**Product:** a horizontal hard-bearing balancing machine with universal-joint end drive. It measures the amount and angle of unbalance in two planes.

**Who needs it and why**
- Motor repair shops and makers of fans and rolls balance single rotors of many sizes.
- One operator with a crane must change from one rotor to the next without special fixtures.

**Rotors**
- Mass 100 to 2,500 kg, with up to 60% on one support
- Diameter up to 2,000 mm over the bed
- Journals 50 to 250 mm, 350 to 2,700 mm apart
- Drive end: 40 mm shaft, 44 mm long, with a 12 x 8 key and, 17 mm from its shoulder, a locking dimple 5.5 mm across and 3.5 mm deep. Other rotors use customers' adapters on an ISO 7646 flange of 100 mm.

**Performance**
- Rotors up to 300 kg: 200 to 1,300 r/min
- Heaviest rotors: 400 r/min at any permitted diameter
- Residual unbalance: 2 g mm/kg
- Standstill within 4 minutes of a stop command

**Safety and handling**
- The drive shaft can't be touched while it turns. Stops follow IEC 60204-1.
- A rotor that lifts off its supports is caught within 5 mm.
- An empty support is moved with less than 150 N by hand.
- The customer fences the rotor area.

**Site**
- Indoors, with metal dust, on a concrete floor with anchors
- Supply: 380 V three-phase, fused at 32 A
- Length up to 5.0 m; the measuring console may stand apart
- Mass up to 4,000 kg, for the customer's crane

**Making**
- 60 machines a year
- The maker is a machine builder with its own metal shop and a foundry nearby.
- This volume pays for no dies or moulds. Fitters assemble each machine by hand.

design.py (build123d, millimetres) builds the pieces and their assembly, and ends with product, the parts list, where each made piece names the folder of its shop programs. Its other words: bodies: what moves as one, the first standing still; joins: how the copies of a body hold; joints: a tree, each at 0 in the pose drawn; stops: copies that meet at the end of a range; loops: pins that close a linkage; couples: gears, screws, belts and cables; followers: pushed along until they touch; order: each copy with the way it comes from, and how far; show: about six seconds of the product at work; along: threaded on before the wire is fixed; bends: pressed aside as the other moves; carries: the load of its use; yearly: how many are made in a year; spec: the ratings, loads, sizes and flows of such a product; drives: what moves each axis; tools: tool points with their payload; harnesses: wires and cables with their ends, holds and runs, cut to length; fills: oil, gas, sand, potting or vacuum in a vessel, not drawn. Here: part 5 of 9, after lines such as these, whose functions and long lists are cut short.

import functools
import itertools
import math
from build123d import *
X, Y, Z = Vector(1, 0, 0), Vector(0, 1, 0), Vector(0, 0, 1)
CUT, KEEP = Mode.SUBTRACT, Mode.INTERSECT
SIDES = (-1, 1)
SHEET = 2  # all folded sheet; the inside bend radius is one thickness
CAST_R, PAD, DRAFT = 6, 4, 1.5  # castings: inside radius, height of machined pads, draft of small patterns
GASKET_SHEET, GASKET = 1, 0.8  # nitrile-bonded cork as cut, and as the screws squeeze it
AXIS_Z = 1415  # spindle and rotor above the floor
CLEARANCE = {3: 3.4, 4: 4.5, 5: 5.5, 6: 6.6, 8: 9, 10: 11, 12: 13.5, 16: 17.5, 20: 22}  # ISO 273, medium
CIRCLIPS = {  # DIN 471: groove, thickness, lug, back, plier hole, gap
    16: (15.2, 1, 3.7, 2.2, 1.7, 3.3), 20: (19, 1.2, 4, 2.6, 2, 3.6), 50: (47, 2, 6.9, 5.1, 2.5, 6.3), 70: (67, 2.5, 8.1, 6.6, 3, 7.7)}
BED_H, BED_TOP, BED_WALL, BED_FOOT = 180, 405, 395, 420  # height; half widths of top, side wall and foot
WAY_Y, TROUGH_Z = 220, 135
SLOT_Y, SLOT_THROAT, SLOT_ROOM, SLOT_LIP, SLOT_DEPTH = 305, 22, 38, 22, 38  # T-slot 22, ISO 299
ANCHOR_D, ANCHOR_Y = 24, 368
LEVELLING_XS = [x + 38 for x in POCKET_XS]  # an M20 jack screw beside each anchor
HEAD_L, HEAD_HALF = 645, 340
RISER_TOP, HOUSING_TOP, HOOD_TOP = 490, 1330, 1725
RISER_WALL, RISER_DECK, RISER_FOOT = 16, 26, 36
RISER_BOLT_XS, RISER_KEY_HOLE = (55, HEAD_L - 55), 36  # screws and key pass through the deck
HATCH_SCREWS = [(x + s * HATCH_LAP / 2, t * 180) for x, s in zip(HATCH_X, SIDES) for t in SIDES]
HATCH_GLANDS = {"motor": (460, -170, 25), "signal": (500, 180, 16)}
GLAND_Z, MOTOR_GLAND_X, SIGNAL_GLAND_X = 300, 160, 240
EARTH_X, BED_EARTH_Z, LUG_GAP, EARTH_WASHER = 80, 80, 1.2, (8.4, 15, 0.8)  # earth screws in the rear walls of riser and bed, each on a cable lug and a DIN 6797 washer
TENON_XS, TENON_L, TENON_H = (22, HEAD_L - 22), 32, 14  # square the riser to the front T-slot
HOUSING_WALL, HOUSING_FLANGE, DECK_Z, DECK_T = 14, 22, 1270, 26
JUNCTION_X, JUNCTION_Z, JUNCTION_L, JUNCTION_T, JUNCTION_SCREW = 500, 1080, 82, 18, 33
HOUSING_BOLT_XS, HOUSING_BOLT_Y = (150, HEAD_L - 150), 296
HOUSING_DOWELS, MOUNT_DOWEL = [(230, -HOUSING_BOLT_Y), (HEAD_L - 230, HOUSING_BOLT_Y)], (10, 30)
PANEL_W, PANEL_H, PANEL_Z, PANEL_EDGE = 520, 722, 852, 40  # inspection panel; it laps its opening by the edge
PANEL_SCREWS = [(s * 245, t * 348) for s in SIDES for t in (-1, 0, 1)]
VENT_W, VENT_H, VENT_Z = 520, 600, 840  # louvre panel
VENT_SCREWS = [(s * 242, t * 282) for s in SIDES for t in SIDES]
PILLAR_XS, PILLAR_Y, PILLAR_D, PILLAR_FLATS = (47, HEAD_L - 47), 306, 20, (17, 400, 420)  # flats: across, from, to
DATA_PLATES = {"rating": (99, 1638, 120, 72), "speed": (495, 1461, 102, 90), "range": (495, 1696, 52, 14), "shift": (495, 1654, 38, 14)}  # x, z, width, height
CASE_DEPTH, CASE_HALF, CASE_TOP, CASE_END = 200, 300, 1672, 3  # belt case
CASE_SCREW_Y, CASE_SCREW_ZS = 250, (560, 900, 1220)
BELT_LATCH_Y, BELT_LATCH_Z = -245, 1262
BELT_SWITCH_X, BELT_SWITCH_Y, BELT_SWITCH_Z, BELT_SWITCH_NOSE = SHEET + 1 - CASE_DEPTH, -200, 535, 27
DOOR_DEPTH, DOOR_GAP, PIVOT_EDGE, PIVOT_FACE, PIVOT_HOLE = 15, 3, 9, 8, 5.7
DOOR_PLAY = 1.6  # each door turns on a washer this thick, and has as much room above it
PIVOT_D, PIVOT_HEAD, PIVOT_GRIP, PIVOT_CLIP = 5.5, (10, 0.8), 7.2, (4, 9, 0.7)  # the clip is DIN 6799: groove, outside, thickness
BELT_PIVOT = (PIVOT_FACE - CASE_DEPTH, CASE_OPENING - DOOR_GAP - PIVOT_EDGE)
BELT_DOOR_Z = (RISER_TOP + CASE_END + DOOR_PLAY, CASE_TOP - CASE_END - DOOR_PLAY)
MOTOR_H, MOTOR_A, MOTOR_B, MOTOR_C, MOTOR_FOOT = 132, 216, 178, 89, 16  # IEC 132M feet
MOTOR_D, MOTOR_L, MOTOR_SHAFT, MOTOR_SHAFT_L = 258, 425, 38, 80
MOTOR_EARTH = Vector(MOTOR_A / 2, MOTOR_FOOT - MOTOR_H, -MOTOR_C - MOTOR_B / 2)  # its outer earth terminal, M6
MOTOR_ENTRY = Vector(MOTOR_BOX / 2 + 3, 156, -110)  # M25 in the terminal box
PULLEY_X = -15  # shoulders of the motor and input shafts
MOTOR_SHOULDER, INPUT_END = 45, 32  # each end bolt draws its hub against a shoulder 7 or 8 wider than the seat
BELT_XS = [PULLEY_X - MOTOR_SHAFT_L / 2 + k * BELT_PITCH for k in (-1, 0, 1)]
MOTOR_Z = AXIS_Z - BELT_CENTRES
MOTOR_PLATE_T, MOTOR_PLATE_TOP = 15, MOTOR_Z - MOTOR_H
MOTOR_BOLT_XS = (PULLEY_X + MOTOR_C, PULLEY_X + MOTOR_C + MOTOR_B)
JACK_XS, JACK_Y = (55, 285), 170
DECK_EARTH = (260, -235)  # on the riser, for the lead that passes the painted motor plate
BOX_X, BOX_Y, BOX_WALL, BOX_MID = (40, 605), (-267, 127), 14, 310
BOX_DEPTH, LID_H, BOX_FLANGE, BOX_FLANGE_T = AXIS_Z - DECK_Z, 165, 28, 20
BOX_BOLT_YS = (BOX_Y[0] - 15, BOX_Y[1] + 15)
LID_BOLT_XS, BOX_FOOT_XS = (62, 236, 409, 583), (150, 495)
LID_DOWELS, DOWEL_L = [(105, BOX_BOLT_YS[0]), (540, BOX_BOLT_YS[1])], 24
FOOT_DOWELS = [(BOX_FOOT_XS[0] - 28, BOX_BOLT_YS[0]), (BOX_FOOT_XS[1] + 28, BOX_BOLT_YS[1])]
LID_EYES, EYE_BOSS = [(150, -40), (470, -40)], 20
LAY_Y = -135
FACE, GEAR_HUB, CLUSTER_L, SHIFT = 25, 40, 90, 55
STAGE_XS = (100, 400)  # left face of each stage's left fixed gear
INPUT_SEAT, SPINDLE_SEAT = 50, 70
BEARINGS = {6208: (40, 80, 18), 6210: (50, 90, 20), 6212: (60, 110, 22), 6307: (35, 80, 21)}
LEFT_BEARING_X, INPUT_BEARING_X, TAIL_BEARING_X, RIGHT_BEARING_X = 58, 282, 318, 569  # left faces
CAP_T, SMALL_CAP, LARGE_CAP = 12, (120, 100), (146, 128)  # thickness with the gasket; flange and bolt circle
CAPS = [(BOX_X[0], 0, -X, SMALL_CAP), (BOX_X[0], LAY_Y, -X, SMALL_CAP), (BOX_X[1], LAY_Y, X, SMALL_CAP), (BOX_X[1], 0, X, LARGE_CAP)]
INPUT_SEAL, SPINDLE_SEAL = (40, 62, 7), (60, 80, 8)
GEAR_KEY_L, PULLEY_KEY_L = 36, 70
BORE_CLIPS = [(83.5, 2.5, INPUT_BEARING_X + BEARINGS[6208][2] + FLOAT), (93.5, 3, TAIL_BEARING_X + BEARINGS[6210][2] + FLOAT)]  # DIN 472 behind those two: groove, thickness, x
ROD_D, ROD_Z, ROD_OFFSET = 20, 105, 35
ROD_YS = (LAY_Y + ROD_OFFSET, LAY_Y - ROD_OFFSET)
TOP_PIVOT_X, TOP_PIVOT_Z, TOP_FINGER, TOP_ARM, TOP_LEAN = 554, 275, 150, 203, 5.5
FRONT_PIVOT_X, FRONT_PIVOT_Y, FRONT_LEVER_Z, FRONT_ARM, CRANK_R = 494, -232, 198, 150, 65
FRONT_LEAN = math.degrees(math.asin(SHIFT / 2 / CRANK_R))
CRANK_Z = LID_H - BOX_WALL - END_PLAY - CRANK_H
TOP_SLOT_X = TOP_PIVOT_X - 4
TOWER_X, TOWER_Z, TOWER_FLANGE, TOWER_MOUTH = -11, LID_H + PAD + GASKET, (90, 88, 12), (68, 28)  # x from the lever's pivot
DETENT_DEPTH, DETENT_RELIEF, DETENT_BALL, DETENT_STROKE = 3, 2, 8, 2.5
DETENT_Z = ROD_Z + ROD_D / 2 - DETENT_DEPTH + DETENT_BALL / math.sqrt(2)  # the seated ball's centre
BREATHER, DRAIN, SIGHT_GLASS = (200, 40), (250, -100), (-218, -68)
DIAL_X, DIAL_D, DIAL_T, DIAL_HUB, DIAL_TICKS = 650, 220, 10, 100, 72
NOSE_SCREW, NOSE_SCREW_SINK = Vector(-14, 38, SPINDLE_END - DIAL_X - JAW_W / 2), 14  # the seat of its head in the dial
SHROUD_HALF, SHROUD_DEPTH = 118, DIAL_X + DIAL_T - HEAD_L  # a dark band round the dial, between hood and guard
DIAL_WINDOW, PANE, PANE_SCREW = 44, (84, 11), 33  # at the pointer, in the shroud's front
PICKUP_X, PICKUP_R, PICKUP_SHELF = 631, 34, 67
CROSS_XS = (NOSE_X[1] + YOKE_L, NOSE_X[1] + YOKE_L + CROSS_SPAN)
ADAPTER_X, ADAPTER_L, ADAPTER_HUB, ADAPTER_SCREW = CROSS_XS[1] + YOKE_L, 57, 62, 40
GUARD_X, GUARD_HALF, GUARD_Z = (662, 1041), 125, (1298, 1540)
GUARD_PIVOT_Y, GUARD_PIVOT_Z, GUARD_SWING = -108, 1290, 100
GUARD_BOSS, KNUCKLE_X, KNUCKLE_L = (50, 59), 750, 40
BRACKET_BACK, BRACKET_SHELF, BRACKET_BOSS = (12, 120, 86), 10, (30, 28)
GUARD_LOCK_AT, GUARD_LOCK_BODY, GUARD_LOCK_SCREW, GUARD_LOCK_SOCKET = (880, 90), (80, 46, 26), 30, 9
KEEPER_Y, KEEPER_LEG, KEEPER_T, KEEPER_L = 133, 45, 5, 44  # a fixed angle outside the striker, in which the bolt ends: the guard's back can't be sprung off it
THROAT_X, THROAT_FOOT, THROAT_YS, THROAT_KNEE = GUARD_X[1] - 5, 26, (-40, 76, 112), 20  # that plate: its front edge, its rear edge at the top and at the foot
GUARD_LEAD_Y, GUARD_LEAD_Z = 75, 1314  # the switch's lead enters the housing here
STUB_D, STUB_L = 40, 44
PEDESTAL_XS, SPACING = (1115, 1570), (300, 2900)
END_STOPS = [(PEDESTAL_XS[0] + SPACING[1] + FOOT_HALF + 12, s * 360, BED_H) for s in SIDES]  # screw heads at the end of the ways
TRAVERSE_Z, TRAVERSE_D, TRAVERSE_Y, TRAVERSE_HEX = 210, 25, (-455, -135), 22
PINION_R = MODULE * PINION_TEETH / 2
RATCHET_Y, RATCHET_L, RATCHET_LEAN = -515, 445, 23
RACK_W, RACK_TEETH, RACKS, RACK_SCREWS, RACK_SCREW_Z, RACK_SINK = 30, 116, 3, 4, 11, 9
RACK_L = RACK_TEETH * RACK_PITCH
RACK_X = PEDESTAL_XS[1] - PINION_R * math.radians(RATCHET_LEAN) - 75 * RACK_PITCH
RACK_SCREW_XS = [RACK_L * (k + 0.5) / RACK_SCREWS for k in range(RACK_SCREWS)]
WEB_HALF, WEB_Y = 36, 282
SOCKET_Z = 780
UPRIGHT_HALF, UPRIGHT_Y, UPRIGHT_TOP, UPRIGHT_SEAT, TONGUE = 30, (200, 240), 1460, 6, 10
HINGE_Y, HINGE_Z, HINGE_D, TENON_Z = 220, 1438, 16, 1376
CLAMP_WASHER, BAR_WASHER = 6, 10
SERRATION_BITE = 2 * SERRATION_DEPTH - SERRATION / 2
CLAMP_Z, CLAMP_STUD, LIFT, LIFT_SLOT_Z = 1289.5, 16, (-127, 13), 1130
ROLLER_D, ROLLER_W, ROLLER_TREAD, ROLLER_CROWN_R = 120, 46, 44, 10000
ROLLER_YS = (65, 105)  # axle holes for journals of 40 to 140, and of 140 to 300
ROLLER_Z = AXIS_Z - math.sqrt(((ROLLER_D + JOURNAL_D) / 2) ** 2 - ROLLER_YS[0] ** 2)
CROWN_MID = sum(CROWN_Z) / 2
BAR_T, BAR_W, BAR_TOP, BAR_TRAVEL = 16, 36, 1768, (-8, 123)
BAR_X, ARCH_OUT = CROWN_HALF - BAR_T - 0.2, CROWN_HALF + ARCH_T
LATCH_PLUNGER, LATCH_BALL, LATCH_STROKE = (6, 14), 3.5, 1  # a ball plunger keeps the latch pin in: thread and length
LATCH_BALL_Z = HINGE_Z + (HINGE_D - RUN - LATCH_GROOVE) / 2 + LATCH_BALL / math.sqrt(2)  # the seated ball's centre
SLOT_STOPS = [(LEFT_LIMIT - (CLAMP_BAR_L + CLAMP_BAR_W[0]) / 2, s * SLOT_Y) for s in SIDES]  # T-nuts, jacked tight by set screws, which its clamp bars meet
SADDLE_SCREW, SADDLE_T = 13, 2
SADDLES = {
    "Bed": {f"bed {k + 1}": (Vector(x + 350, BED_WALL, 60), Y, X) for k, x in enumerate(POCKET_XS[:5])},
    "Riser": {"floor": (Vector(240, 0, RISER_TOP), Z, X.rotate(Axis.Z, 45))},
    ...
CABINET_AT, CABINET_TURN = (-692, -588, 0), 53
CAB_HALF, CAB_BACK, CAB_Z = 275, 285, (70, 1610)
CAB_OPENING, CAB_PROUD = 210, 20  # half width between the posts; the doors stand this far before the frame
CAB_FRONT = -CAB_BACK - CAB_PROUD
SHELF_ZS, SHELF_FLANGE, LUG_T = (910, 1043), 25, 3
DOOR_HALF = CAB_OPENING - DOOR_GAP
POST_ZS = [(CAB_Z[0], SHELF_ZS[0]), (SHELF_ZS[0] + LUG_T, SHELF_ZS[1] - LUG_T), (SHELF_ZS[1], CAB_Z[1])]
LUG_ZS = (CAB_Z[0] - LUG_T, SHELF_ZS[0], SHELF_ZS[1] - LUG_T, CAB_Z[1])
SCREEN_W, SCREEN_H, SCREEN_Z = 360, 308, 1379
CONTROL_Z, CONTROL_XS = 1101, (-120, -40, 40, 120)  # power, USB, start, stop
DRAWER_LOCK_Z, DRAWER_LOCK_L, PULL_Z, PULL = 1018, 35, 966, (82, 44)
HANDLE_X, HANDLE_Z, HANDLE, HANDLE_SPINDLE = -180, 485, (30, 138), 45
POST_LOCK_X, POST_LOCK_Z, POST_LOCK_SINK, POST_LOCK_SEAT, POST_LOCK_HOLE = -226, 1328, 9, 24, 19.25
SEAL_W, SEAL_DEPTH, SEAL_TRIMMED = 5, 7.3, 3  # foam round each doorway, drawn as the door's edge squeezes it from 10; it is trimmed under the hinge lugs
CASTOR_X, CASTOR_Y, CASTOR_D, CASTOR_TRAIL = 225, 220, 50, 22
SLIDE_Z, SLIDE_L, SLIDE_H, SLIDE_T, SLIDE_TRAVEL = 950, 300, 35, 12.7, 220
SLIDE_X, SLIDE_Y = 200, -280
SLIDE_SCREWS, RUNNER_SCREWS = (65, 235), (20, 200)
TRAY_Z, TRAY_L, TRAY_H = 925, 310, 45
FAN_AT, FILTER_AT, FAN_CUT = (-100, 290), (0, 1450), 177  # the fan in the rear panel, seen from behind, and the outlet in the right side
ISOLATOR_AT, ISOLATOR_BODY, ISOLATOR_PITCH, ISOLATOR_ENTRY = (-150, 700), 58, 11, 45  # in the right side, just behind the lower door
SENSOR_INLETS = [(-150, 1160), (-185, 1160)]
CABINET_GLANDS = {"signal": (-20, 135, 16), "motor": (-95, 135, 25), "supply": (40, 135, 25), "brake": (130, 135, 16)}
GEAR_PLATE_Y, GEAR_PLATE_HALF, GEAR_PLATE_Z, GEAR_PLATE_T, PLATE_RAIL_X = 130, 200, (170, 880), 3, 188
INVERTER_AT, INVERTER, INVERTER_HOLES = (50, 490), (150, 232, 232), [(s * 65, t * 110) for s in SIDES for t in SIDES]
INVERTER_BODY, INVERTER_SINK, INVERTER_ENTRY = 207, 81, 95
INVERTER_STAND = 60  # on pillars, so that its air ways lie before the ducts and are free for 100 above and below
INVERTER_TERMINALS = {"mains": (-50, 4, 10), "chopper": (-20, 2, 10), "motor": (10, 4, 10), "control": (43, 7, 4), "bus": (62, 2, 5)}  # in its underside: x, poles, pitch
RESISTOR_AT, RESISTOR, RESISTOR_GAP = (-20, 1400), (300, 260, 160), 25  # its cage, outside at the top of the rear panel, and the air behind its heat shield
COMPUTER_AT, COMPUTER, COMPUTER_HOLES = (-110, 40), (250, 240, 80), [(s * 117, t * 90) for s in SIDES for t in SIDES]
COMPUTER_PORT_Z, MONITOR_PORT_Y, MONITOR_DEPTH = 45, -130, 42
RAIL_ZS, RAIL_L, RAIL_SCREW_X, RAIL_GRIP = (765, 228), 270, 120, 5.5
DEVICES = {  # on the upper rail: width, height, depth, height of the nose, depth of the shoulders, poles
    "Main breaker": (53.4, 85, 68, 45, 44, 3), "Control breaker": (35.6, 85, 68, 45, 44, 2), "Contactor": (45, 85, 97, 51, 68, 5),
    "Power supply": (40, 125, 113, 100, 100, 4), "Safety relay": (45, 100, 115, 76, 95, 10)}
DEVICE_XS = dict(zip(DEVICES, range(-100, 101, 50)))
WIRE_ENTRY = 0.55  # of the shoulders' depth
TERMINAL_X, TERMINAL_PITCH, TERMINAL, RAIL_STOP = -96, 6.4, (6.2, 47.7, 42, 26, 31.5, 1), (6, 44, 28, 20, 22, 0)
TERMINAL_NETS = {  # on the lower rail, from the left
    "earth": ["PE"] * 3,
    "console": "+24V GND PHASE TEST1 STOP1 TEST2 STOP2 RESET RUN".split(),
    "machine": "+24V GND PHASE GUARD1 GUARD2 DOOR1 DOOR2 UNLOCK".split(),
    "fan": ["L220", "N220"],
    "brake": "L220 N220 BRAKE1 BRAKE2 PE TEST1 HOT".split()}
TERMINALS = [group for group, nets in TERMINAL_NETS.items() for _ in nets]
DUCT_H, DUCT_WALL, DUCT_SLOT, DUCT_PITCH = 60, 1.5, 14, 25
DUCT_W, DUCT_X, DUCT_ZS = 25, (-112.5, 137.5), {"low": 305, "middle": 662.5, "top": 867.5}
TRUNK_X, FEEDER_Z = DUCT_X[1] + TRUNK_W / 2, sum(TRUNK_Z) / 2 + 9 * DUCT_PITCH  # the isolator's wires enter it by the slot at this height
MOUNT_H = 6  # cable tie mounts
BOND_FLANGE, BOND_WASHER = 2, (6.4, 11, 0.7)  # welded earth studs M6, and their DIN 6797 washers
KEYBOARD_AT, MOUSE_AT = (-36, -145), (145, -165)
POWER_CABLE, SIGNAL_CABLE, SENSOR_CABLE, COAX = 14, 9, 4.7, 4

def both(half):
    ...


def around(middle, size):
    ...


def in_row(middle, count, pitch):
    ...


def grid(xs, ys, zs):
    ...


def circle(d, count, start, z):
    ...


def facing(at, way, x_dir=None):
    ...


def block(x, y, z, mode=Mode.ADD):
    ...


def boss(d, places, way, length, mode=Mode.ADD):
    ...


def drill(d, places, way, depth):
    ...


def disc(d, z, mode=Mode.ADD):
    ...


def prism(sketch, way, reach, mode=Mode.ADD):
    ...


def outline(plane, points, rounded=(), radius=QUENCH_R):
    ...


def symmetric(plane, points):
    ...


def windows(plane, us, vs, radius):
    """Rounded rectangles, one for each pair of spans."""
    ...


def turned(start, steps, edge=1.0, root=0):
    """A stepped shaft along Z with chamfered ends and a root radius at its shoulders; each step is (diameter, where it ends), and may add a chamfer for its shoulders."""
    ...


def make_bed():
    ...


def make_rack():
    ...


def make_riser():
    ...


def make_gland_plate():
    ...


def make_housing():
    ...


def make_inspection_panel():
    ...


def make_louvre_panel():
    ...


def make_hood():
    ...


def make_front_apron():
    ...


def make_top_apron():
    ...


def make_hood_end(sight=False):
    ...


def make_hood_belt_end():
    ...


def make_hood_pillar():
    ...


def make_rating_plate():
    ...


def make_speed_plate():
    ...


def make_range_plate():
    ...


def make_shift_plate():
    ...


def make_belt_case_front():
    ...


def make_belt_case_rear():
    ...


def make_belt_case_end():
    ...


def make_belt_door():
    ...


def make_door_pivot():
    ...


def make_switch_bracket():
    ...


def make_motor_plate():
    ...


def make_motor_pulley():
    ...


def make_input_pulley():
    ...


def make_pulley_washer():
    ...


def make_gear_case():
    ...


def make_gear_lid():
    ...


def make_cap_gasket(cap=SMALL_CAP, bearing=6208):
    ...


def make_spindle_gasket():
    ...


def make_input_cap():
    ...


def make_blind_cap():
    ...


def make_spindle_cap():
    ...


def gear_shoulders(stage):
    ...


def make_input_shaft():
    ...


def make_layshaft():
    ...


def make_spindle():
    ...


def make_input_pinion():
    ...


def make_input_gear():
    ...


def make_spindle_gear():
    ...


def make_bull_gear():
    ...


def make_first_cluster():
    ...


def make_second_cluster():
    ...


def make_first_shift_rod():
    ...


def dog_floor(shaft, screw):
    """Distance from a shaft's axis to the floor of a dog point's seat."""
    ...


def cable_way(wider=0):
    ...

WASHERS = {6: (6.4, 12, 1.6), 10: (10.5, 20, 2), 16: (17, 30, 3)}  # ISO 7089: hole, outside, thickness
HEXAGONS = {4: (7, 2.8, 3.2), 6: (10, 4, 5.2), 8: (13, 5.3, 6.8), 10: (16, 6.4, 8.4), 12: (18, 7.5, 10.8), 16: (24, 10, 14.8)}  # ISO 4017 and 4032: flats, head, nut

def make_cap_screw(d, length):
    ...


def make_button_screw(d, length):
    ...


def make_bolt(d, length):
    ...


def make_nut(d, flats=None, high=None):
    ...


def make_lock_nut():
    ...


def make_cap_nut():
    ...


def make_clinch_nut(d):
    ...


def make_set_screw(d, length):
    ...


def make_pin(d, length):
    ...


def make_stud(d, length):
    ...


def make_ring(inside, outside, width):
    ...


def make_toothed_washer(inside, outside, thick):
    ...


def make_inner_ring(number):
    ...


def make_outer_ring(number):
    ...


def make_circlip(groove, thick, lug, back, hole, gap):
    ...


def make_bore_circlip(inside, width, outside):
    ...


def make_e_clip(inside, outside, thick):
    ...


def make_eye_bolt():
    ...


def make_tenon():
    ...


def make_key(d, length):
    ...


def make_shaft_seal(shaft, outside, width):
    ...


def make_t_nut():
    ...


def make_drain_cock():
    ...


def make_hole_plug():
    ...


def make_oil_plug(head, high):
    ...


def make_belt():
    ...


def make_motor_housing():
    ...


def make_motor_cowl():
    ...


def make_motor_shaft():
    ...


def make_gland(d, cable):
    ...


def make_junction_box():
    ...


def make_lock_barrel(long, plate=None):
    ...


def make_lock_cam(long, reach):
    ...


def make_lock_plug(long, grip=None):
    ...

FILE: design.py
def make_door_seal(door_z):
    low, high = door_z[0] - DOOR_PLAY, door_z[1] + DOOR_PLAY
    with BuildPart() as seal:  # y is the height above the floor
        block(both(CAB_OPENING), (low, high), (0, SEAL_DEPTH))
        block(both(CAB_OPENING - SEAL_W), (low + SEAL_W, high - SEAL_W), (0, SEAL_DEPTH), CUT)
        block((DOOR_HALF - 2 * PIVOT_EDGE, CAB_OPENING - SEAL_W), (low, high), (SEAL_TRIMMED, SEAL_DEPTH), CUT)
    return seal.part


def make_inverter_sink():
    width, height, _ = INVERTER
    with BuildPart() as sink:
        block(both(width / 2), both(height / 2), (0, 3))
        block(both(width / 2), both(INVERTER_BODY / 2), (0, INVERTER_SINK))
        for k in range(-3, 4):
            block(around(k * width / 8, width / 14), both(height), (5, INVERTER_SINK - 4), CUT)  # air ways
        drill(5, INVERTER_HOLES, Z, 3)
    return sink.part


def make_inverter():
    width, _, depth = INVERTER
    with BuildPart() as housing:
        block(both(width / 2), both(INVERTER_BODY / 2), (INVERTER_SINK, depth - 2))
        fillet(housing.edges().filter_by(Axis.Y).group_by(Axis.Z)[-1], 4)
        with Locations((0, 0, (INVERTER_SINK + depth) / 2)), GridLocations(width / 8, INVERTER_BODY, 6, 2):
            Box(width / 20, 4, (depth - INVERTER_SINK) / 2, mode=CUT)  # vents
        block(both(35), (4, 87), (depth - 2, depth))  # keypad
        block(both(25), (56, 76), (depth - 0.75, depth), CUT)
        for x, poles, pitch in INVERTER_TERMINALS.values():
            drill(0.7 * pitch, grid(in_row(x, poles, pitch), [-INVERTER_BODY / 2], [INVERTER_ENTRY]), Y, 8)
    return housing.part


def make_din_rail():
    with BuildPart() as rail:  # IEC 60715, 35 x 7.5
        prism(symmetric(Plane.YZ, [(13.5, 0), (13.5, 6.5), (17.5, 6.5), (17.5, 7.5), (12.5, 7.5), (12.5, 1)]), X, both(RAIL_L / 2))
        drill(CLEARANCE[5], grid(both(RAIL_SCREW_X), [0], [0]), Z, 1)
    return rail.part


def make_din_device(width, height, depth, nose, shoulder, poles, toggle=False):
    with BuildPart() as device:
        block(both(width / 2), both(height / 2), (0, RAIL_GRIP + shoulder))
        block(both(width / 2), both(nose / 2), (0, RAIL_GRIP + depth))
        block(both(width), both(16), (0, RAIL_GRIP), CUT)
        block(both(width), both(17.6), (RAIL_GRIP - 1.2, RAIL_GRIP), CUT)
        if toggle:
            block(both(width / 2 - 3), (2, 10), (depth, RAIL_GRIP + depth + 9))
        for s in SIDES * bool(poles):  # wire entries, and the wells of their screws
            xs, d = in_row(0, poles, width / poles), min(0.8 * width / poles, 7)
            drill(d, grid(xs, [s * height / 2], [RAIL_GRIP + WIRE_ENTRY * shoulder]), Y * -s, 8)
            drill(d - 1, grid(xs, [s * (height + nose) / 4], [RAIL_GRIP + shoulder]), -Z, 4)
    return device.part


def make_duct(width, reach, branches=()):
    """Runs along x; its +y wall is cut away where another duct joins it."""
    inner = width / 2 - DUCT_WALL
    with BuildPart() as duct:
        prism(symmetric(Plane.YZ, [(width / 2, 0), (width / 2, DUCT_H), (inner, DUCT_H), (inner, DUCT_WALL)]), X, reach)
        with Locations((sum(reach) / 2, 0, DUCT_H)), GridLocations(DUCT_PITCH, 1, int((reach[1] - reach[0]) / DUCT_PITCH), 1):
            Box(DUCT_SLOT, width, 2 * (DUCT_H - 10), mode=CUT)
        for x in branches:
            block(around(x, DUCT_W), (0, width), (DUCT_WALL, DUCT_H), CUT)
        drill(CLEARANCE[4], [(x, 0) for x in (reach[0] + DUCT_PITCH, reach[1] - DUCT_PITCH)], Z, DUCT_WALL)
    return duct.part


def make_duct_cover(width, reach):
    inner = width / 2 - DUCT_WALL
    with BuildPart() as cover:
        block(reach, both(width / 2), (DUCT_H, DUCT_H + DUCT_WALL))
        for s in SIDES:
            block(reach, (s * inner, s * (inner - 1)), (DUCT_H - 3, DUCT_H))
    return cover.part


def tie_bridge():
    """The cable runs over it along x."""
    block(both(7), both(3), (0, MOUNT_H))
    block(both(3), both(3), (SADDLE_T, MOUNT_H - 1.5), CUT)


def make_tie_mount():
    with BuildPart() as mount:
        prism(windows(Plane.XY, [both(14)], [both(14)], 2), Z, (0, SADDLE_T))
        tie_bridge()
    return mount.part


def make_cable_saddle():
    with BuildPart() as saddle:
        prism(windows(Plane.XY, [(-9, SADDLE_SCREW + 6)], [both(6)], 2), Z, (0, SADDLE_T))
        tie_bridge()
        drill(CLEARANCE[4], [X * SADDLE_SCREW], Z, SADDLE_T)
    return saddle.part


def make_edge_guard():
    with BuildPart() as guard:
        prism(cable_way(), Z, (-SHEET, 0))
        for z in ((-SHEET - 1, -SHEET), (0, 1)):
            prism(cable_way(4), Z, z)
        prism(cable_way(-1.5), Z, (-SHEET - 1, 1), CUT)
    return guard.part


def make_filter(fan=0):
    with BuildPart() as grille:
        block(both(102), both(102), (0, 24))
        chamfer(grille.edges().group_by(Axis.Z)[-1], 9.6)
        block(around(0, FAN_CUT - 1), around(0, FAN_CUT - 1), (-18, 0))
        block(around(0, FAN_CUT - 7), around(0, FAN_CUT - 7), (-15 if fan else -18, 18), CUT)  # room for the filter mat
        with Locations((0, 0, 24)), GridLocations(1, 12, 1, 14):
            Box(FAN_CUT - 7, 8, 24, mode=CUT)
        if fan:
            block(around(0, fan + 8), around(0, fan + 8), (-105, -15))
            disc(fan, (-105, -15), CUT)
            disc(0.4 * fan, (-105, -40))
            for turn in (0, 90):  # struts
                with Locations((0, 0, -103)):
                    Box(fan + 4, 6, 4, rotation=(0, 0, turn))
            with Locations((0, 0, -65)), PolarLocations(0.32 * fan, 5):
                Box(0.3 * fan, 2, 34, rotation=(40, 0, 0))
    return grille.part


def make_castor_head():
    with BuildPart() as head:
        turned(-8.4, [(17, -6.4), (12, -4), (36, 0), (10, 15)], 0.8)
    return head.part


def make_castor_fork():
    axle = CASTOR_D / 2 - CAB_Z[0]
    with BuildPart() as fork:
        disc(36, (-6.2, -4.2))
        for s in SIDES:
            prism(outline(Plane.XZ, [(-12, -4.2), (CASTOR_TRAIL - 7, axle - 6), (CASTOR_TRAIL + 8, axle - 6), (12, -4.2)]), Y, (s * 11, s * 13))
        boss(6, [(CASTOR_TRAIL, -15, axle)], Y, 30)
        block((12, CASTOR_TRAIL + CASTOR_D / 2), both(11), (-16, -14))  # the brake's pedal
        disc(12.2, (-6.2, -4.2), CUT)
    return fork.part


def make_castor_wheel():
    with BuildPart() as wheel:
        disc(CASTOR_D, both(9))
        fillet(wheel.edges().filter_by(GeomType.CIRCLE), 3.5)
        disc(14, both(10.8))
        disc(6.2, both(10.8), CUT)
    return wheel.part


def make_slide_rail():
    with BuildPart() as rail:  # its back lies on z = 0, and it runs back along +x
        prism(symmetric(Plane.YZ, [(SLIDE_H / 2, 0), (SLIDE_H / 2, 11), (12, 11), (12, 10), (16, 10), (16, 2)]), X, (0, SLIDE_L))
        block((SLIDE_L - 2, SLIDE_L), both(16), (0, 10))  # end stops
        block((SLIDE_L - SLIDE_TRAVEL - 12, SLIDE_L - SLIDE_TRAVEL - 8), (6, 12), (0, 4))
        drill(4, [(x, 0) for x in SLIDE_SCREWS], Z, 2)
    return rail.part


def make_slide_runner():
    with BuildPart() as runner:
        prism(symmetric(Plane.YZ, [(15.95, 5), (15.95, 9.95), (11, 9.95), (11, SLIDE_T)]), X, (0, SLIDE_L - 2))
        for s in SIDES:
            block((0, SLIDE_L - 2), (s * 13, s * 15.95), (2.05, 5))  # rows of balls
        block((SLIDE_L - 8, SLIDE_L - 2), (6, 12), (2.5, 5))
        drill(4, [(x, 0, SLIDE_T) for x in RUNNER_SCREWS], -Z, 6)
    return runner.part


# ---------------------------------------------------------------- places


def on_axis(x, y=0, z=0):
    return facing((x, y, AXIS_Z + z), X, Y)


def each(places, way, x_dir=None):
    return [facing(at, way, x_dir) for at in places]


def within(frames, places):
    return [frame * place for frame in frames for place in places]


def spread(places, piece):
    return [place * piece for place in places]


HALF_TURN, OVER = Rot(0, 0, 180), Rot(0, 180, 0)
GEARBOX = Pos(0, 0, AXIS_Z)
PULLEYS = each([(PULLEY_X, 0, MOTOR_Z), (PULLEY_X, 0, AXIS_Z)], -X, -Y)
CAP_PLACES = [facing((x, y, AXIS_Z), way, Y) for x, y, way, _ in CAPS]
GASKET_SEAT = Pos(0, 0, (GASKET - GASKET_SHEET) / 2)
SMALL_BEARINGS = [on_axis(LEFT_BEARING_X), on_axis(INPUT_BEARING_X), on_axis(LEFT_BEARING_X, LAY_Y), on_axis(RIGHT_BEARING_X, LAY_Y)]
TOP_LEVER = Pos(TOP_PIVOT_X, ROD_YS[0], AXIS_Z + TOP_PIVOT_Z) * Rot(0, -TOP_LEAN, 0)
FRONT_LEVER = Pos(FRONT_PIVOT_X, FRONT_PIVOT_Y, AXIS_Z + FRONT_LEVER_Z) * Rot(0, 0, -90 - FRONT_LEAN)
TOWER = Pos(TOP_PIVOT_X, ROD_YS[0], AXIS_Z + TOWER_Z)
TOWER_PIVOT = Pos(TOP_LEVER.position)
EARTH_POINTS = each([(EARTH_X, HEAD_HALF, GLAND_Z), (EARTH_X, BED_WALL, BED_EARTH_Z)], Y, X) + [facing((*DECK_EARTH, RISER_TOP), Z, -X)]
MOTOR_EARTH_POINT = PULLEYS[0] * facing(MOTOR_EARTH, Y, X)
BELT_PIVOTS = [facing((*BELT_PIVOT, RISER_TOP), -Z, Y), facing((*BELT_PIVOT, CASE_TOP), Z, Y)]
CLIP_SEAT = Pos(0, 0, -PIVOT_GRIP - PIVOT_CLIP[2] - 0.05)
DETENTS = each(grid([BOX_MID], ROD_YS, [AXIS_Z + DETENT_Z - DETENT_BALL / 2 + DETENT_STROKE]), -Z)
CRANK = FRONT_LEVER * Pos(0, 0, CRANK_Z - FRONT_LEVER_Z)
INSPECTION = facing((HEAD_L / 2, -HEAD_HALF, PANEL_Z), -Y, X)
VENT = facing((HEAD_L, 0, VENT_Z), X, Y)
PLATES = {name: facing((x, -HEAD_HALF, z), -Y, X) for name, (x, z, _, _) in DATA_PLATES.items()}
BELT_DOOR = facing((-CASE_DEPTH, 0, sum(BELT_DOOR_Z) / 2), -X, -Y)
BELT_LATCH = facing((-CASE_DEPTH, BELT_LATCH_Y, BELT_LATCH_Z), -X, -Y)
ARMS = within([on_axis(x) for x in CROSS_XS], [facing((0, 0, 0), way) for way in (X, -X, Y, -Y)])
NOSE_LOCK = on_axis(DIAL_X) * facing(NOSE_SCREW, -X)
DIAL_PANE = facing((HEAD_L + SHROUD_DEPTH - PANE[1] / 2, -SHROUD_HALF, AXIS_Z), -Y, Z)
ADAPTER_LOCK = facing((ADAPTER_X + ADAPTER_SCREW, -dog_floor(STUB_D, 8), AXIS_Z), -Y)
GUARD_HINGE = facing((KNUCKLE_X, GUARD_PIVOT_Y, GUARD_PIVOT_Z), X, Y)
GUARD_LOCK_PLACE = Pos(*GUARD_LOCK_AT, GUARD_Z[0] + BRACKET_SHELF)
STRIKER_PLACE = GUARD_LOCK_PLACE * Pos(0, GUARD_HALF - SHEET - GUARD_LOCK_AT[1])
KEEPER_PLACE, THROAT_PLACE = Pos(GUARD_LOCK_AT[0], KEEPER_Y, GUARD_Z[0]) * HALF_TURN, Pos(THROAT_X, 0, GUARD_Z[0] + BRACKET_SHELF)
SWITCHES = [  # face of each proximity sensor, and the bracket's faces behind it
    (facing((PICKUP_X, 0, AXIS_Z + PICKUP_R), -Z, Y), PICKUP_SHELF - PICKUP_R - SHEET, PICKUP_SHELF - PICKUP_R),
    (facing((BELT_SWITCH_X, BELT_SWITCH_Y, BELT_SWITCH_Z), -X, Y), BELT_SWITCH_NOSE, BELT_SWITCH_NOSE + SHEET),
]
PEDESTALS = [Pos(x, 0, 0) for x in PEDESTAL_XS]
OUTWARD = [PEDESTALS[0] * HALF_TURN, PEDESTALS[1]]  # +x points away from the rotor
INWARD = within(OUTWARD, [HALF_TURN])
ENDS = within(PEDESTALS, [HALF_TURN, Pos()])
PINIONS = [facing((x, 0, TRAVERSE_Z), Y, X) * Rot(0, 0, RATCHET_LEAN + math.degrees((x - PEDESTAL_XS[1]) / PINION_R)) for x in PEDESTAL_XS]
ROLLERS = within(OUTWARD, each(grid([0], both(ROLLER_YS[0]), [ROLLER_Z]), X, Y))
ROLLER_BEARINGS = within(ROLLERS, [Pos(0, 0, -ROLLER_W / 2), Pos(0, 0, ROLLER_W / 2 - BEARINGS[6307][2])])
HINGES = within(PEDESTALS, [facing((-ARCH_OUT, HINGE_Y, HINGE_Z), X, Y)])
LATCHES = [facing((x, -HINGE_Y, HINGE_Z), X * s) for x, s in zip(PEDESTAL_XS, SIDES)]
LATCH_DETENTS = each(grid(PEDESTAL_XS, [-HINGE_Y], [LATCH_BALL_Z - LATCH_BALL / 2 + LATCH_STROKE]), -Z)
CLAMPS = within(ENDS, [facing((0, UPRIGHT_Y[1], CLAMP_Z), Y, -Z)])
CLAMP_LEVERS = [place * Pos(0, 0, CLAMP_WASHER) * Rot(0, 0, turn) for place, turn in zip(CLAMPS, (0, 0, 30, 0))]
BAR_LEVERS = within(OUTWARD, [facing((BAR_X + BAR_T - SERRATION_BITE + BAR_WASHER, 0, CROWN_MID), X, -Z)])
CABINET = Location(CABINET_AT, (0, 0, CABINET_TURN))
FRONT = CABINET * facing((0, CAB_FRONT, 0), -Y, X)  # on these four faces y is the height
REAR = CABINET * facing((0, CAB_BACK + SHEET, 0), Y, -X)
RIGHT_SIDE = CABINET * facing((CAB_HALF, 0, 0), X, Y)
GEAR_PLATE = CABINET * facing((0, GEAR_PLATE_Y, 0), -Y, X)
INVERTER_PLACE, RESISTOR_PLACE = GEAR_PLATE * Pos(*INVERTER_AT, INVERTER_STAND), REAR * Pos(RESISTOR_AT)
DOOR_PIVOT = CABINET * Pos(DOOR_HALF - PIVOT_EDGE, CAB_FRONT + PIVOT_FACE)
DOOR_PIVOTS = [DOOR_PIVOT * facing((0, 0, z + (1 + s) * LUG_T / 2), Z * s, X) for z, s in zip(LUG_ZS, 2 * SIDES)]
POSTS = [[CABINET * Pos(s * CAB_OPENING, -CAB_BACK, sum(z) / 2) * turn for s, turn in zip(SIDES, (Pos(), OVER))] for z in POST_ZS]
CONTROLS = [FRONT * Pos(x, CONTROL_Z) for x in CONTROL_XS]
BUTTONS = [CONTROLS[0], CONTROLS[2]]
HANDLE_PLACE = FRONT * Pos(HANDLE_X, HANDLE_Z + HANDLE_SPINDLE) * HALF_TURN
DRAWER_LOCK = FRONT * Pos(0, DRAWER_LOCK_Z) * Rot(0, 0, 90)
POST_LOCK = FRONT * Pos(POST_LOCK_X, POST_LOCK_Z, -POST_LOCK_SINK)
CASTORS = within([CABINET], [Pos(x, s * CASTOR_Y, CAB_Z[0]) * Rot(0, 0, -90 * s) for x in both(CASTOR_X) for s in SIDES])
WHEELS = within(CASTORS, [facing((CASTOR_TRAIL, 0, CASTOR_D / 2 - CAB_Z[0]), Y)])
SLIDES = [CABINET * facing((s * SLIDE_X, SLIDE_Y, SLIDE_Z), X * -s, Y) for s in SIDES]
RAILS = [GEAR_PLATE * Pos(0, z, 7.5 - RAIL_GRIP) for z in RAIL_ZS]
DEVICE_PLACES = {name: RAILS[0] * Pos(x, 0) for name, x in DEVICE_XS.items()}
TERMINAL_PLACES = [RAILS[1] * Pos(TERMINAL_X + TERMINAL_PITCH * k, 0) for k in range(len(TERMINALS))]
TERMINAL_KINDS = ["Earth terminal" if net == "PE" else "Fuse terminal" if (group, net) == ("machine", "+24V") else "Terminal" for group, nets in TERMINAL_NETS.items() for net in nets]
TERMINALS_OF = {kind: [place for place, other in zip(TERMINAL_PLACES, TERMINAL_KINDS) if other == kind] for kind in TERMINAL_KINDS}
RAIL_STOPS = [*[DEVICE_PLACES[name] * Pos(s * (DEVICES[name][0] + TERMINAL_PITCH) / 2, 0) for name, s in zip(("Main breaker", "Safety relay"), SIDES)],
              *[TERMINAL_PLACES[k] * Pos(s * TERMINAL_PITCH, 0) for k, s in zip((0, -1), SIDES)]]
DUCTS, TRUNK = [GEAR_PLATE * Pos(0, z) for z in DUCT_ZS.values()], GEAR_PLATE * Pos(TRUNK_X, 0) * Rot(0, 0, 90)
MONITOR_PLACE, COMPUTER_PLACE = FRONT * Pos(0, SCREEN_Z, -SHEET), CABINET * Pos(*COMPUTER_AT, SHELF_ZS[1] + SHEET)
KEYBOARD_PLACE, MOUSE_PLACE = (CABINET * Pos(*at, TRAY_Z + SHEET) for at in (KEYBOARD_AT, MOUSE_AT))
SENSOR_SOCKETS = within(INWARD, [facing((WEB_HALF + SHEET, 0, SOCKET_Z), X, Z)]) + [REAR * Pos(at) for at in SENSOR_INLETS]
GLANDS = {name: REAR * Pos(x, y) for name, (x, y, _) in CABINET_GLANDS.items()}
RISER_GLANDS = each(grid([MOTOR_GLAND_X, SIGNAL_GLAND_X], [HEAD_HALF], [GLAND_Z]), Y)
PLATE_GLANDS = [Pos(x, y, RISER_TOP + SHEET) for x, y, _ in HATCH_GLANDS.values()]
MOTOR_GLAND = PULLEYS[0] * facing(MOTOR_ENTRY, X)
LEAD_GLANDS = each([(HEAD_L, GUARD_LEAD_Y, GUARD_LEAD_Z), (HOUSING_WALL, BELT_SWITCH_Y, BELT_SWITCH_Z)], X)
JUNCTION = facing((JUNCTION_X, HEAD_HALF - HOUSING_WALL, JUNCTION_Z), -Y, X)
ISOLATOR = RIGHT_SIDE * Pos(ISOLATOR_AT)
WALL_X, DOOR_Y = CAB_HALF - SHEET, CAB_FRONT + SHEET  # inner faces
BONDS = {  # welded earth studs: what each stands on, and its place, with x the way its wire leaves
    "frame": ("Cabinet left side-1", CABINET * facing((-WALL_X, 85, 250), X, -Z)),
    "lower jamb": ("Cabinet right side-1", CABINET * facing((WALL_X, -220, 300), -X, -Z)),
    "upper jamb": ("Cabinet right side-1", CABINET * facing((WALL_X, -170, 1095), -X, -Y)),
    "rear jamb": ("Cabinet right side-1", CABINET * facing((WALL_X, 200, 650), -X, -Z)),
    "lower door": ("Lower door-1", CABINET * facing((160, DOOR_Y, 300), Y, -Z)),
    "screen door": ("Screen door-1", CABINET * facing((165, DOOR_Y, 1085), Y, Z)),
    "rear panel": ("Rear panel-1", CABINET * facing((150, CAB_BACK, 650), -Y, -Z)),
}
MOUNTS = {  # cable tie mounts: what each is stuck to, and its place, with x along the cable
    **{name: ("Cabinet right side-1", CABINET * facing((WALL_X, ISOLATOR_AT[0], z), -X, Z)) for name, z in (("supply foot", 260), ("supply", 525))},
    "feeder": ("Cabinet right side-1", CABINET * facing((WALL_X, -20, FEEDER_Z), -X, Y)),
    **{f"brake {k + 1}": ("Rear panel-1", REAR * facing((CABINET_GLANDS["brake"][0], z, 0), Z, -Y)) for k, z in enumerate((1100, 770, 440))},
    "earth": ("Mounting plate-1", GEAR_PLATE * Pos(-155, GEAR_PLATE_Z[0] + 15) * HALF_TURN),
    "plate foot": ("Mounting plate-1", GEAR_PLATE * facing((-50, 200, -GEAR_PLATE_T), -Z, Y)),
    "plate middle": ("Mounting plate-1", GEAR_PLATE * facing((-50, 460, -GEAR_PLATE_T), -Z, Y)),
    "plate head": ("Mounting plate-1", GEAR_PLATE * facing((30, 720, -GEAR_PLATE_T), -Z, Y)),
    "side": ("Cabinet right side-1", CABINET * facing((WALL_X, 110, 400), -X, -Y - Z)),
    "shelf": ("Upper shelf-1", CABINET * facing((40, 130, SHELF_ZS[1] + SHEET), Z, -Y)),
    "sill": ("Upper shelf-1", CABINET * facing((110, -160, SHELF_ZS[1] + SHEET), Z, X)),
    "under shelf": ("Upper shelf-1", CABINET * facing((-135, 188, SHELF_ZS[1]), -Z, Y)),
    "hinge": ("Screen door-1", CABINET * facing((130, DOOR_Y, 1165), Y, -X)),
    "door": ("Screen door-1", CABINET * facing((60, DOOR_Y, 1165), Y, -X)),
    "door middle": ("Screen door-1", CABINET * facing((0, DOOR_Y, 1160), Y, -X)),
    "monitor back": ("Monitor-1", CABINET * facing((75, DOOR_Y + MONITOR_DEPTH, 1237), Y, Z - X)),
    "door left": ("Screen door-1", CABINET * facing((-70, DOOR_Y, 1150), Y, -X)),
    "drawer": ("Drawer tray-1", CABINET * facing((50, DOOR_Y + TRAY_L - SHEET, TRAY_Z + TRAY_H - 15), -Y, Z)),
}
SADDLE_PLACES = {  # what each saddle is screwed to, and its place
    name + f" {n}" * (len(frames) > 1): (f"{piece}-{n}", frame * facing(*place))
    for piece, saddles in SADDLES.items() for frames in [PEDESTALS if piece in ("Sensing frame", "Pedestal base") else [Pos()]] for n, frame in enumerate(frames, 1) for name, place in saddles.items()}
FITTINGS = {"Bonding stud": BONDS, "Toothed washer": BONDS, "Bonding nut": BONDS, "Tie mount": MOUNTS, "Cable saddle": SADDLE_PLACES, "Saddle screw": SADDLE_PLACES}

if __name__ == "__main__":
    assembly = Compound(children=[
        Pos() * make_bed(),  # Bed-1
        *spread([Pos(RACK_X + k * RACK_L, -WAY_Y, BED_H - RACK_W) for k in range(RACKS)], make_rack()),  # Rack
        *spread(each([(RACK_X + k * RACK_L + x, RACK_W - WAY_Y - RACK_SINK, BED_H - RACK_W + RACK_SCREW_Z) for k in range(RACKS) for x in RACK_SCREW_XS], Y), make_cap_screw(8, 35)),  # Rack screw
        *spread(each(END_STOPS, Z), make_cap_screw(16, 25)),  # End stop screw
        *spread([Pos(*at, BED_H - SLOT_LIP) for at in SLOT_STOPS], make_t_nut()),  # Slot stop
        *spread([Pos(*at, BED_H - SLOT_DEPTH + 30) for at in SLOT_STOPS], make_set_screw(20, 30)),  # Slot stop screw
        *spread(each(grid(LEVELLING_XS, both(ANCHOR_Y), [40]), Z), make_set_screw(20, 40)),  # Levelling screw

        Pos(0, 0, BED_H) * make_riser(),  # Riser-1
        *spread([Pos(x, -SLOT_Y, BED_H) for x in TENON_XS], make_tenon()),  # Riser tenon
        *spread(EARTH_POINTS, make_toothed_washer(*EARTH_WASHER)),  # Earth washer
        *spread(within(EARTH_POINTS, [Pos(0, 0, EARTH_WASHER[2] + LUG_GAP)]), make_bolt(8, 16)),  # Earth screw
        *spread([Pos(*at, z - MOUNT_DOWEL[1] / 2) for places, z in ((HOUSING_DOWELS, RISER_TOP), (FOOT_DOWELS, DECK_Z)) for at in places], make_pin(*MOUNT_DOWEL)),  # Mounting dowel
        *spread(each(grid(RISER_BOLT_XS, both(SLOT_Y), [BED_H - SLOT_LIP]), Z, X), make_t_nut()),  # Riser T-nut
        *spread(each(grid(RISER_BOLT_XS, both(SLOT_Y), [BED_H + RISER_FOOT]), Z), make_cap_screw(20, 70)),  # Riser screw
        Pos(0, 0, RISER_TOP) * make_gland_plate(),  # Gland plate-1
        *spread([Pos(*at, RISER_TOP + SHEET) for at in HATCH_SCREWS], make_button_screw(6, 12)),  # Gland plate screw
        Pos(0, 0, RISER_TOP) * make_housing(),  # Housing-1
        *spread(each(grid(HOUSING_BOLT_XS, both(HOUSING_BOLT_Y), [RISER_TOP + HOUSING_FLANGE]), Z), make_ring(*WASHERS[16])),  # Housing washer
        *spread(each(grid(HOUSING_BOLT_XS, both(HOUSING_BOLT_Y), [RISER_TOP + HOUSING_FLANGE + WASHERS[16][2]]), Z), make_cap_screw(16, 50)),  # Housing screw
        *spread(LEAD_GLANDS, make_gland(12, SENSOR_CABLE)),  # Lead gland
        JUNCTION * make_junction_box(),  # Junction box-1
        *spread([JUNCTION * Pos(0, y, JUNCTION_T) for y in both(JUNCTION_SCREW)], make_cap_screw(4, 25)),  # Junction box screw
        INSPECTION * make_inspection_panel(),  # Inspection panel-1
        VENT * make_louvre_panel(),  # Louvre panel-1
        *spread([INSPECTION * Pos(at) for at in PANEL_SCREWS] + [VENT * Pos(at) for at in VENT_SCREWS], make_button_screw(6, 12)),  # Panel screw
        Pos(0, 0, HOUSING_TOP) * make_hood(),  # Hood-1
        facing((0, 0, HOUSING_TOP), X, Y) * make_hood_belt_end(),  # Hood belt end-1
        facing((HEAD_L - SHEET, 0, HOUSING_TOP), X, Y) * make_hood_end(),  # Hood end-1
        facing((FRONT_PIVOT_X, SHEET - HEAD_HALF, AXIS_Z + FRONT_LEVER_Z), Y, X) * make_front_apron(),  # Front apron-1
        facing((TOP_SLOT_X, ROD_YS[0], HOOD_TOP - SHEET), -Z, X) * make_top_apron(),  # Top apron-1
        *spread(each(grid(PILLAR_XS, both(PILLAR_Y), [DECK_Z]), Z), make_hood_pillar()),  # Hood pillar
        *spread(each(grid(PILLAR_XS, both(PILLAR_Y), [HOOD_TOP]), Z), make_cap_nut()),  # Hood nut
        Pos(*BREATHER, HOOD_TOP) * make_hole_plug(),  # Filler cover-1
        PLATES["rating"] * make_rating_plate(),  # Rating plate-1
        PLATES["speed"] * make_speed_plate(),  # Speed plate-1
        PLATES["range"] * make_range_plate(),  # Range plate-1
        PLATES["shift"] * make_shift_plate(),  # Shift plate-1
        Pos(0, 0, RISER_TOP) * make_belt_case_front(),  # Belt case front-1
        Pos(0, 0, RISER_TOP) * make_belt_case_rear(),  # Belt case rear-1
        *spread([Pos(0, 0, RISER_TOP), Pos(0, 0, CASE_TOP - CASE_END)], make_belt_case_end()),  # Belt case end
        *spread(each(grid([-SHEET], both(CASE_SCREW_Y), CASE_SCREW_ZS), -X), make_clinch_nut(6)),  # Belt case nut
        *spread(each(grid([HOUSING_WALL], both(CASE_SCREW_Y), CASE_SCREW_ZS), X), make_cap_screw(6, 25)),  # Belt case screw
        BELT_DOOR * make_belt_door(),  # Belt door-1
        *spread(BELT_PIVOTS, make_door_pivot()),  # Belt door pivot
        *spread(within(BELT_PIVOTS + DOOR_PIVOTS, [CLIP_SEAT]), make_e_clip(*PIVOT_CLIP)),  # Pivot clip
        *spread(within((BELT_PIVOTS + DOOR_PIVOTS)[::2], [Pos(0, 0, -LUG_T - DOOR_PLAY)]), make_ring(*WASHERS[6])),  # Pivot washer
        BELT_LATCH * make_lock_barrel(DOOR_DEPTH + SHEET),  # Belt latch barrel-1
        BELT_LATCH * make_lock_plug(DOOR_DEPTH + SHEET, (both(7), both(18), 30)),  # Belt latch wing-1
        BELT_LATCH * make_lock_cam(DOOR_DEPTH + SHEET, 28),  # Belt latch cam-1
        BELT_LATCH * Pos(0, 0, -SHEET - 3) * make_nut(19, 22, 3),  # Belt latch nut-1
        Pos(BELT_SWITCH_X + BELT_SWITCH_NOSE, BELT_SWITCH_Y, RISER_TOP + CASE_END) * make_switch_bracket(),  # Switch bracket-1
        *spread(each(grid(JACK_XS, both(JACK_Y), [RISER_TOP - RISER_DECK + 220]), Z), make_stud(16, 220)),  # Jack stud
        *spread([Pos(x, y, z) for z in (RISER_TOP, MOTOR_PLATE_TOP - MOTOR_PLATE_T - HEXAGONS[16][2], MOTOR_PLATE_TOP) for x in JACK_XS for y in both(JACK_Y)], make_nut(16)),  # Jack nut
        Pos(0, 0, MOTOR_PLATE_TOP) * make_motor_plate(),  # Motor plate-1
        PULLEYS[0] * make_motor_housing(),  # Motor housing-1
        PULLEYS[0] * make_motor_cowl(),  # Motor cowl-1
        PULLEYS[0] * make_motor_shaft(),  # Motor shaft-1
        MOTOR_EARTH_POINT * make_toothed_washer(*BOND_WASHER),  # Motor earth washer-1
        MOTOR_EARTH_POINT * Pos(0, 0, BOND_WASHER[2] + LUG_GAP) * make_bolt(6, 12),  # Motor earth screw-1
        *spread(each(grid(MOTOR_BOLT_XS, both(MOTOR_A / 2), [MOTOR_PLATE_TOP + MOTOR_FOOT]), Z), make_ring(*WASHERS[10])),  # Motor washer
        *spread(each(grid(MOTOR_BOLT_XS, both(MOTOR_A / 2), [MOTOR_PLATE_TOP - MOTOR_PLATE_T]), -Z), make_bolt(10, 45)),  # Motor bolt
        *spread(each(grid(MOTOR_BOLT_XS, both(MOTOR_A / 2), [MOTOR_PLATE_TOP + MOTOR_FOOT + WASHERS[10][2]]), Z), make_lock_nut()),  # Motor nut
        PULLEYS[0] * make_motor_pulley(),  # Motor pulley-1
        PULLEYS[1] * make_input_pulley(),  # Input pulley-1
        *spread(within(PULLEYS, [Pos(0, 0, MOTOR_SHAFT_L + 1)]), make_pulley_washer()),  # Pulley washer
        *spread(within(PULLEYS, [Pos(0, 0, MOTOR_SHAFT_L + 7)]), make_bolt(12, 30)),  # Pulley bolt
        on_axis(BELT_XS[1]) * make_key(INPUT_END, PULLEY_KEY_L),  # Pulley key-1
        *spread(each(grid(BELT_XS, [0], [MOTOR_Z]), X, Z), make_belt()),  # V-belt
        GEARBOX * make_gear_case(),  # Gear case-1
        GEARBOX * make_gear_lid(),  # Gear lid-1
        *spread(each(grid(BOX_FOOT_XS, BOX_BOLT_YS, [DECK_Z + BOX_FLANGE_T]), Z), make_cap_screw(12, 40)),  # Gear case screw
        *spread(each(grid(LID_BOLT_XS, BOX_BOLT_YS, [AXIS_Z + BOX_FLANGE_T]), Z), make_cap_screw(12, 40)),  # Lid screw
        *spread([Pos(*at, AXIS_Z - DOWEL_L / 2) for at in LID_DOWELS], make_pin(8, DOWEL_L)),  # Lid dowel
        *spread([Pos(*at, AXIS_Z + LID_H + EYE_BOSS) for at in LID_EYES], make_eye_bolt()),  # Lid eye bolt
        *spread(within(CAP_PLACES[:3], [GASKET_SEAT]), make_cap_gasket()),  # Cap gasket
        CAP_PLACES[3] * GASKET_SEAT * make_spindle_gasket(),  # Spindle gasket-1
        CAP_PLACES[0] * make_input_cap(),  # Input cap-1
        *spread(CAP_PLACES[1:3], make_blind_cap()),  # Blind cap
        CAP_PLACES[3] * make_spindle_cap(),  # Spindle cap-1
        *spread([place * Pos(at) for place, cap in zip(CAP_PLACES, CAPS) for at in circle(cap[3][1], 4, 225, CAP_T)][:-2], make_cap_screw(8, 25)),  # Cap screw
        *spread([CAP_PLACES[3] * Pos(at) for at in circle(LARGE_CAP[1], 4, 45, CAP_T + SHEET)[:2]], make_bolt(8, 30)),  # Pickup screw
        CAP_PLACES[0] * make_shaft_seal(*INPUT_SEAL),  # Input seal-1
        CAP_PLACES[3] * make_shaft_seal(*SPINDLE_SEAL),  # Spindle seal-1
        Pos(*BREATHER, AXIS_Z + LID_H + PAD) * make_oil_plug(24, 24),  # Breather-1
        facing((*DRAIN, DECK_Z), -Z) * make_drain_cock(),  # Drain cock-1
        facing((BOX_X[0], SIGHT_GLASS[0], AXIS_Z + SIGHT_GLASS[1]), -X) * make_oil_plug(20, 9),  # Sight glass-1
        *spread(SMALL_BEARINGS, make_inner_ring(6208)),  # Shaft bearing inner
        *spread(SMALL_BEARINGS, make_outer_ring(6208)),  # Shaft bearing outer
        on_axis(TAIL_BEARING_X) * make_inner_ring(6210),  # Tail bearing inner-1
        on_axis(TAIL_BEARING_X) * make_outer_ring(6210),  # Tail bearing outer-1
        on_axis(BORE_CLIPS[0][2]) * make_bore_circlip(72, BORE_CLIPS[0][1], BORE_CLIPS[0][0]),  # Input bore circlip-1
        on_axis(BORE_CLIPS[1][2]) * make_bore_circlip(81, BORE_CLIPS[1][1], BORE_CLIPS[1][0]),  # Tail bore circlip-1
        on_axis(RIGHT_BEARING_X) * make_inner_ring(6212),  # Nose bearing inner-1
        on_axis(RIGHT_BEARING_X) * make_outer_ring(6212),  # Nose bearing outer-1
        on_axis(0) * make_input_shaft(),  # Input shaft-1
        on_axis(gear_shoulders(0)[0][0]) * make_input_pinion(),  # Input pinion-1
        on_axis(gear_shoulders(0)[1][0]) * make_input_gear(),  # Input gear-1
        *spread([on_axis(x + way * GEAR_HUB / 2) for x, way in gear_shoulders(0)], make_key(INPUT_SEAT, GEAR_KEY_L)),  # Input key
        *spread([facing((x + way * GEAR_HUB, 0, AXIS_Z), X * way) for x, way in gear_shoulders(0)], make_circlip(*CIRCLIPS[INPUT_SEAT])),  # Input circlip
        on_axis(0, LAY_Y) * make_layshaft(),  # Layshaft-1
        on_axis(STAGE_XS[0] + SHIFT, LAY_Y) * make_first_cluster(),  # First cluster-1
        on_axis(STAGE_XS[1] + SHIFT, LAY_Y) * make_second_cluster(),  # Second cluster-1
        on_axis(0) * make_spindle(),  # Spindle-1
        on_axis(gear_shoulders(1)[0][0]) * make_spindle_gear(),  # Spindle gear-1
        on_axis(gear_shoulders(1)[1][0]) * make_bull_gear(),  # Bull gear-1
        *spread([on_axis(x + way * GEAR_HUB / 2) for x, way in gear_shoulders(1)], make_key(SPINDLE_SEAT, GEAR_KEY_L)),  # Spindle key
        *spread([facing((x + way * GEAR_HUB, 0, AXIS_Z), X * way) for x, way in gear_shoulders(1)], make_circlip(*CIRCLIPS[SPINDLE_SEAT])),  # Spindle circlip
        on_axis(0, ROD_YS[0], ROD_Z) * make_first_shift_rod(),  # First shift rod-1
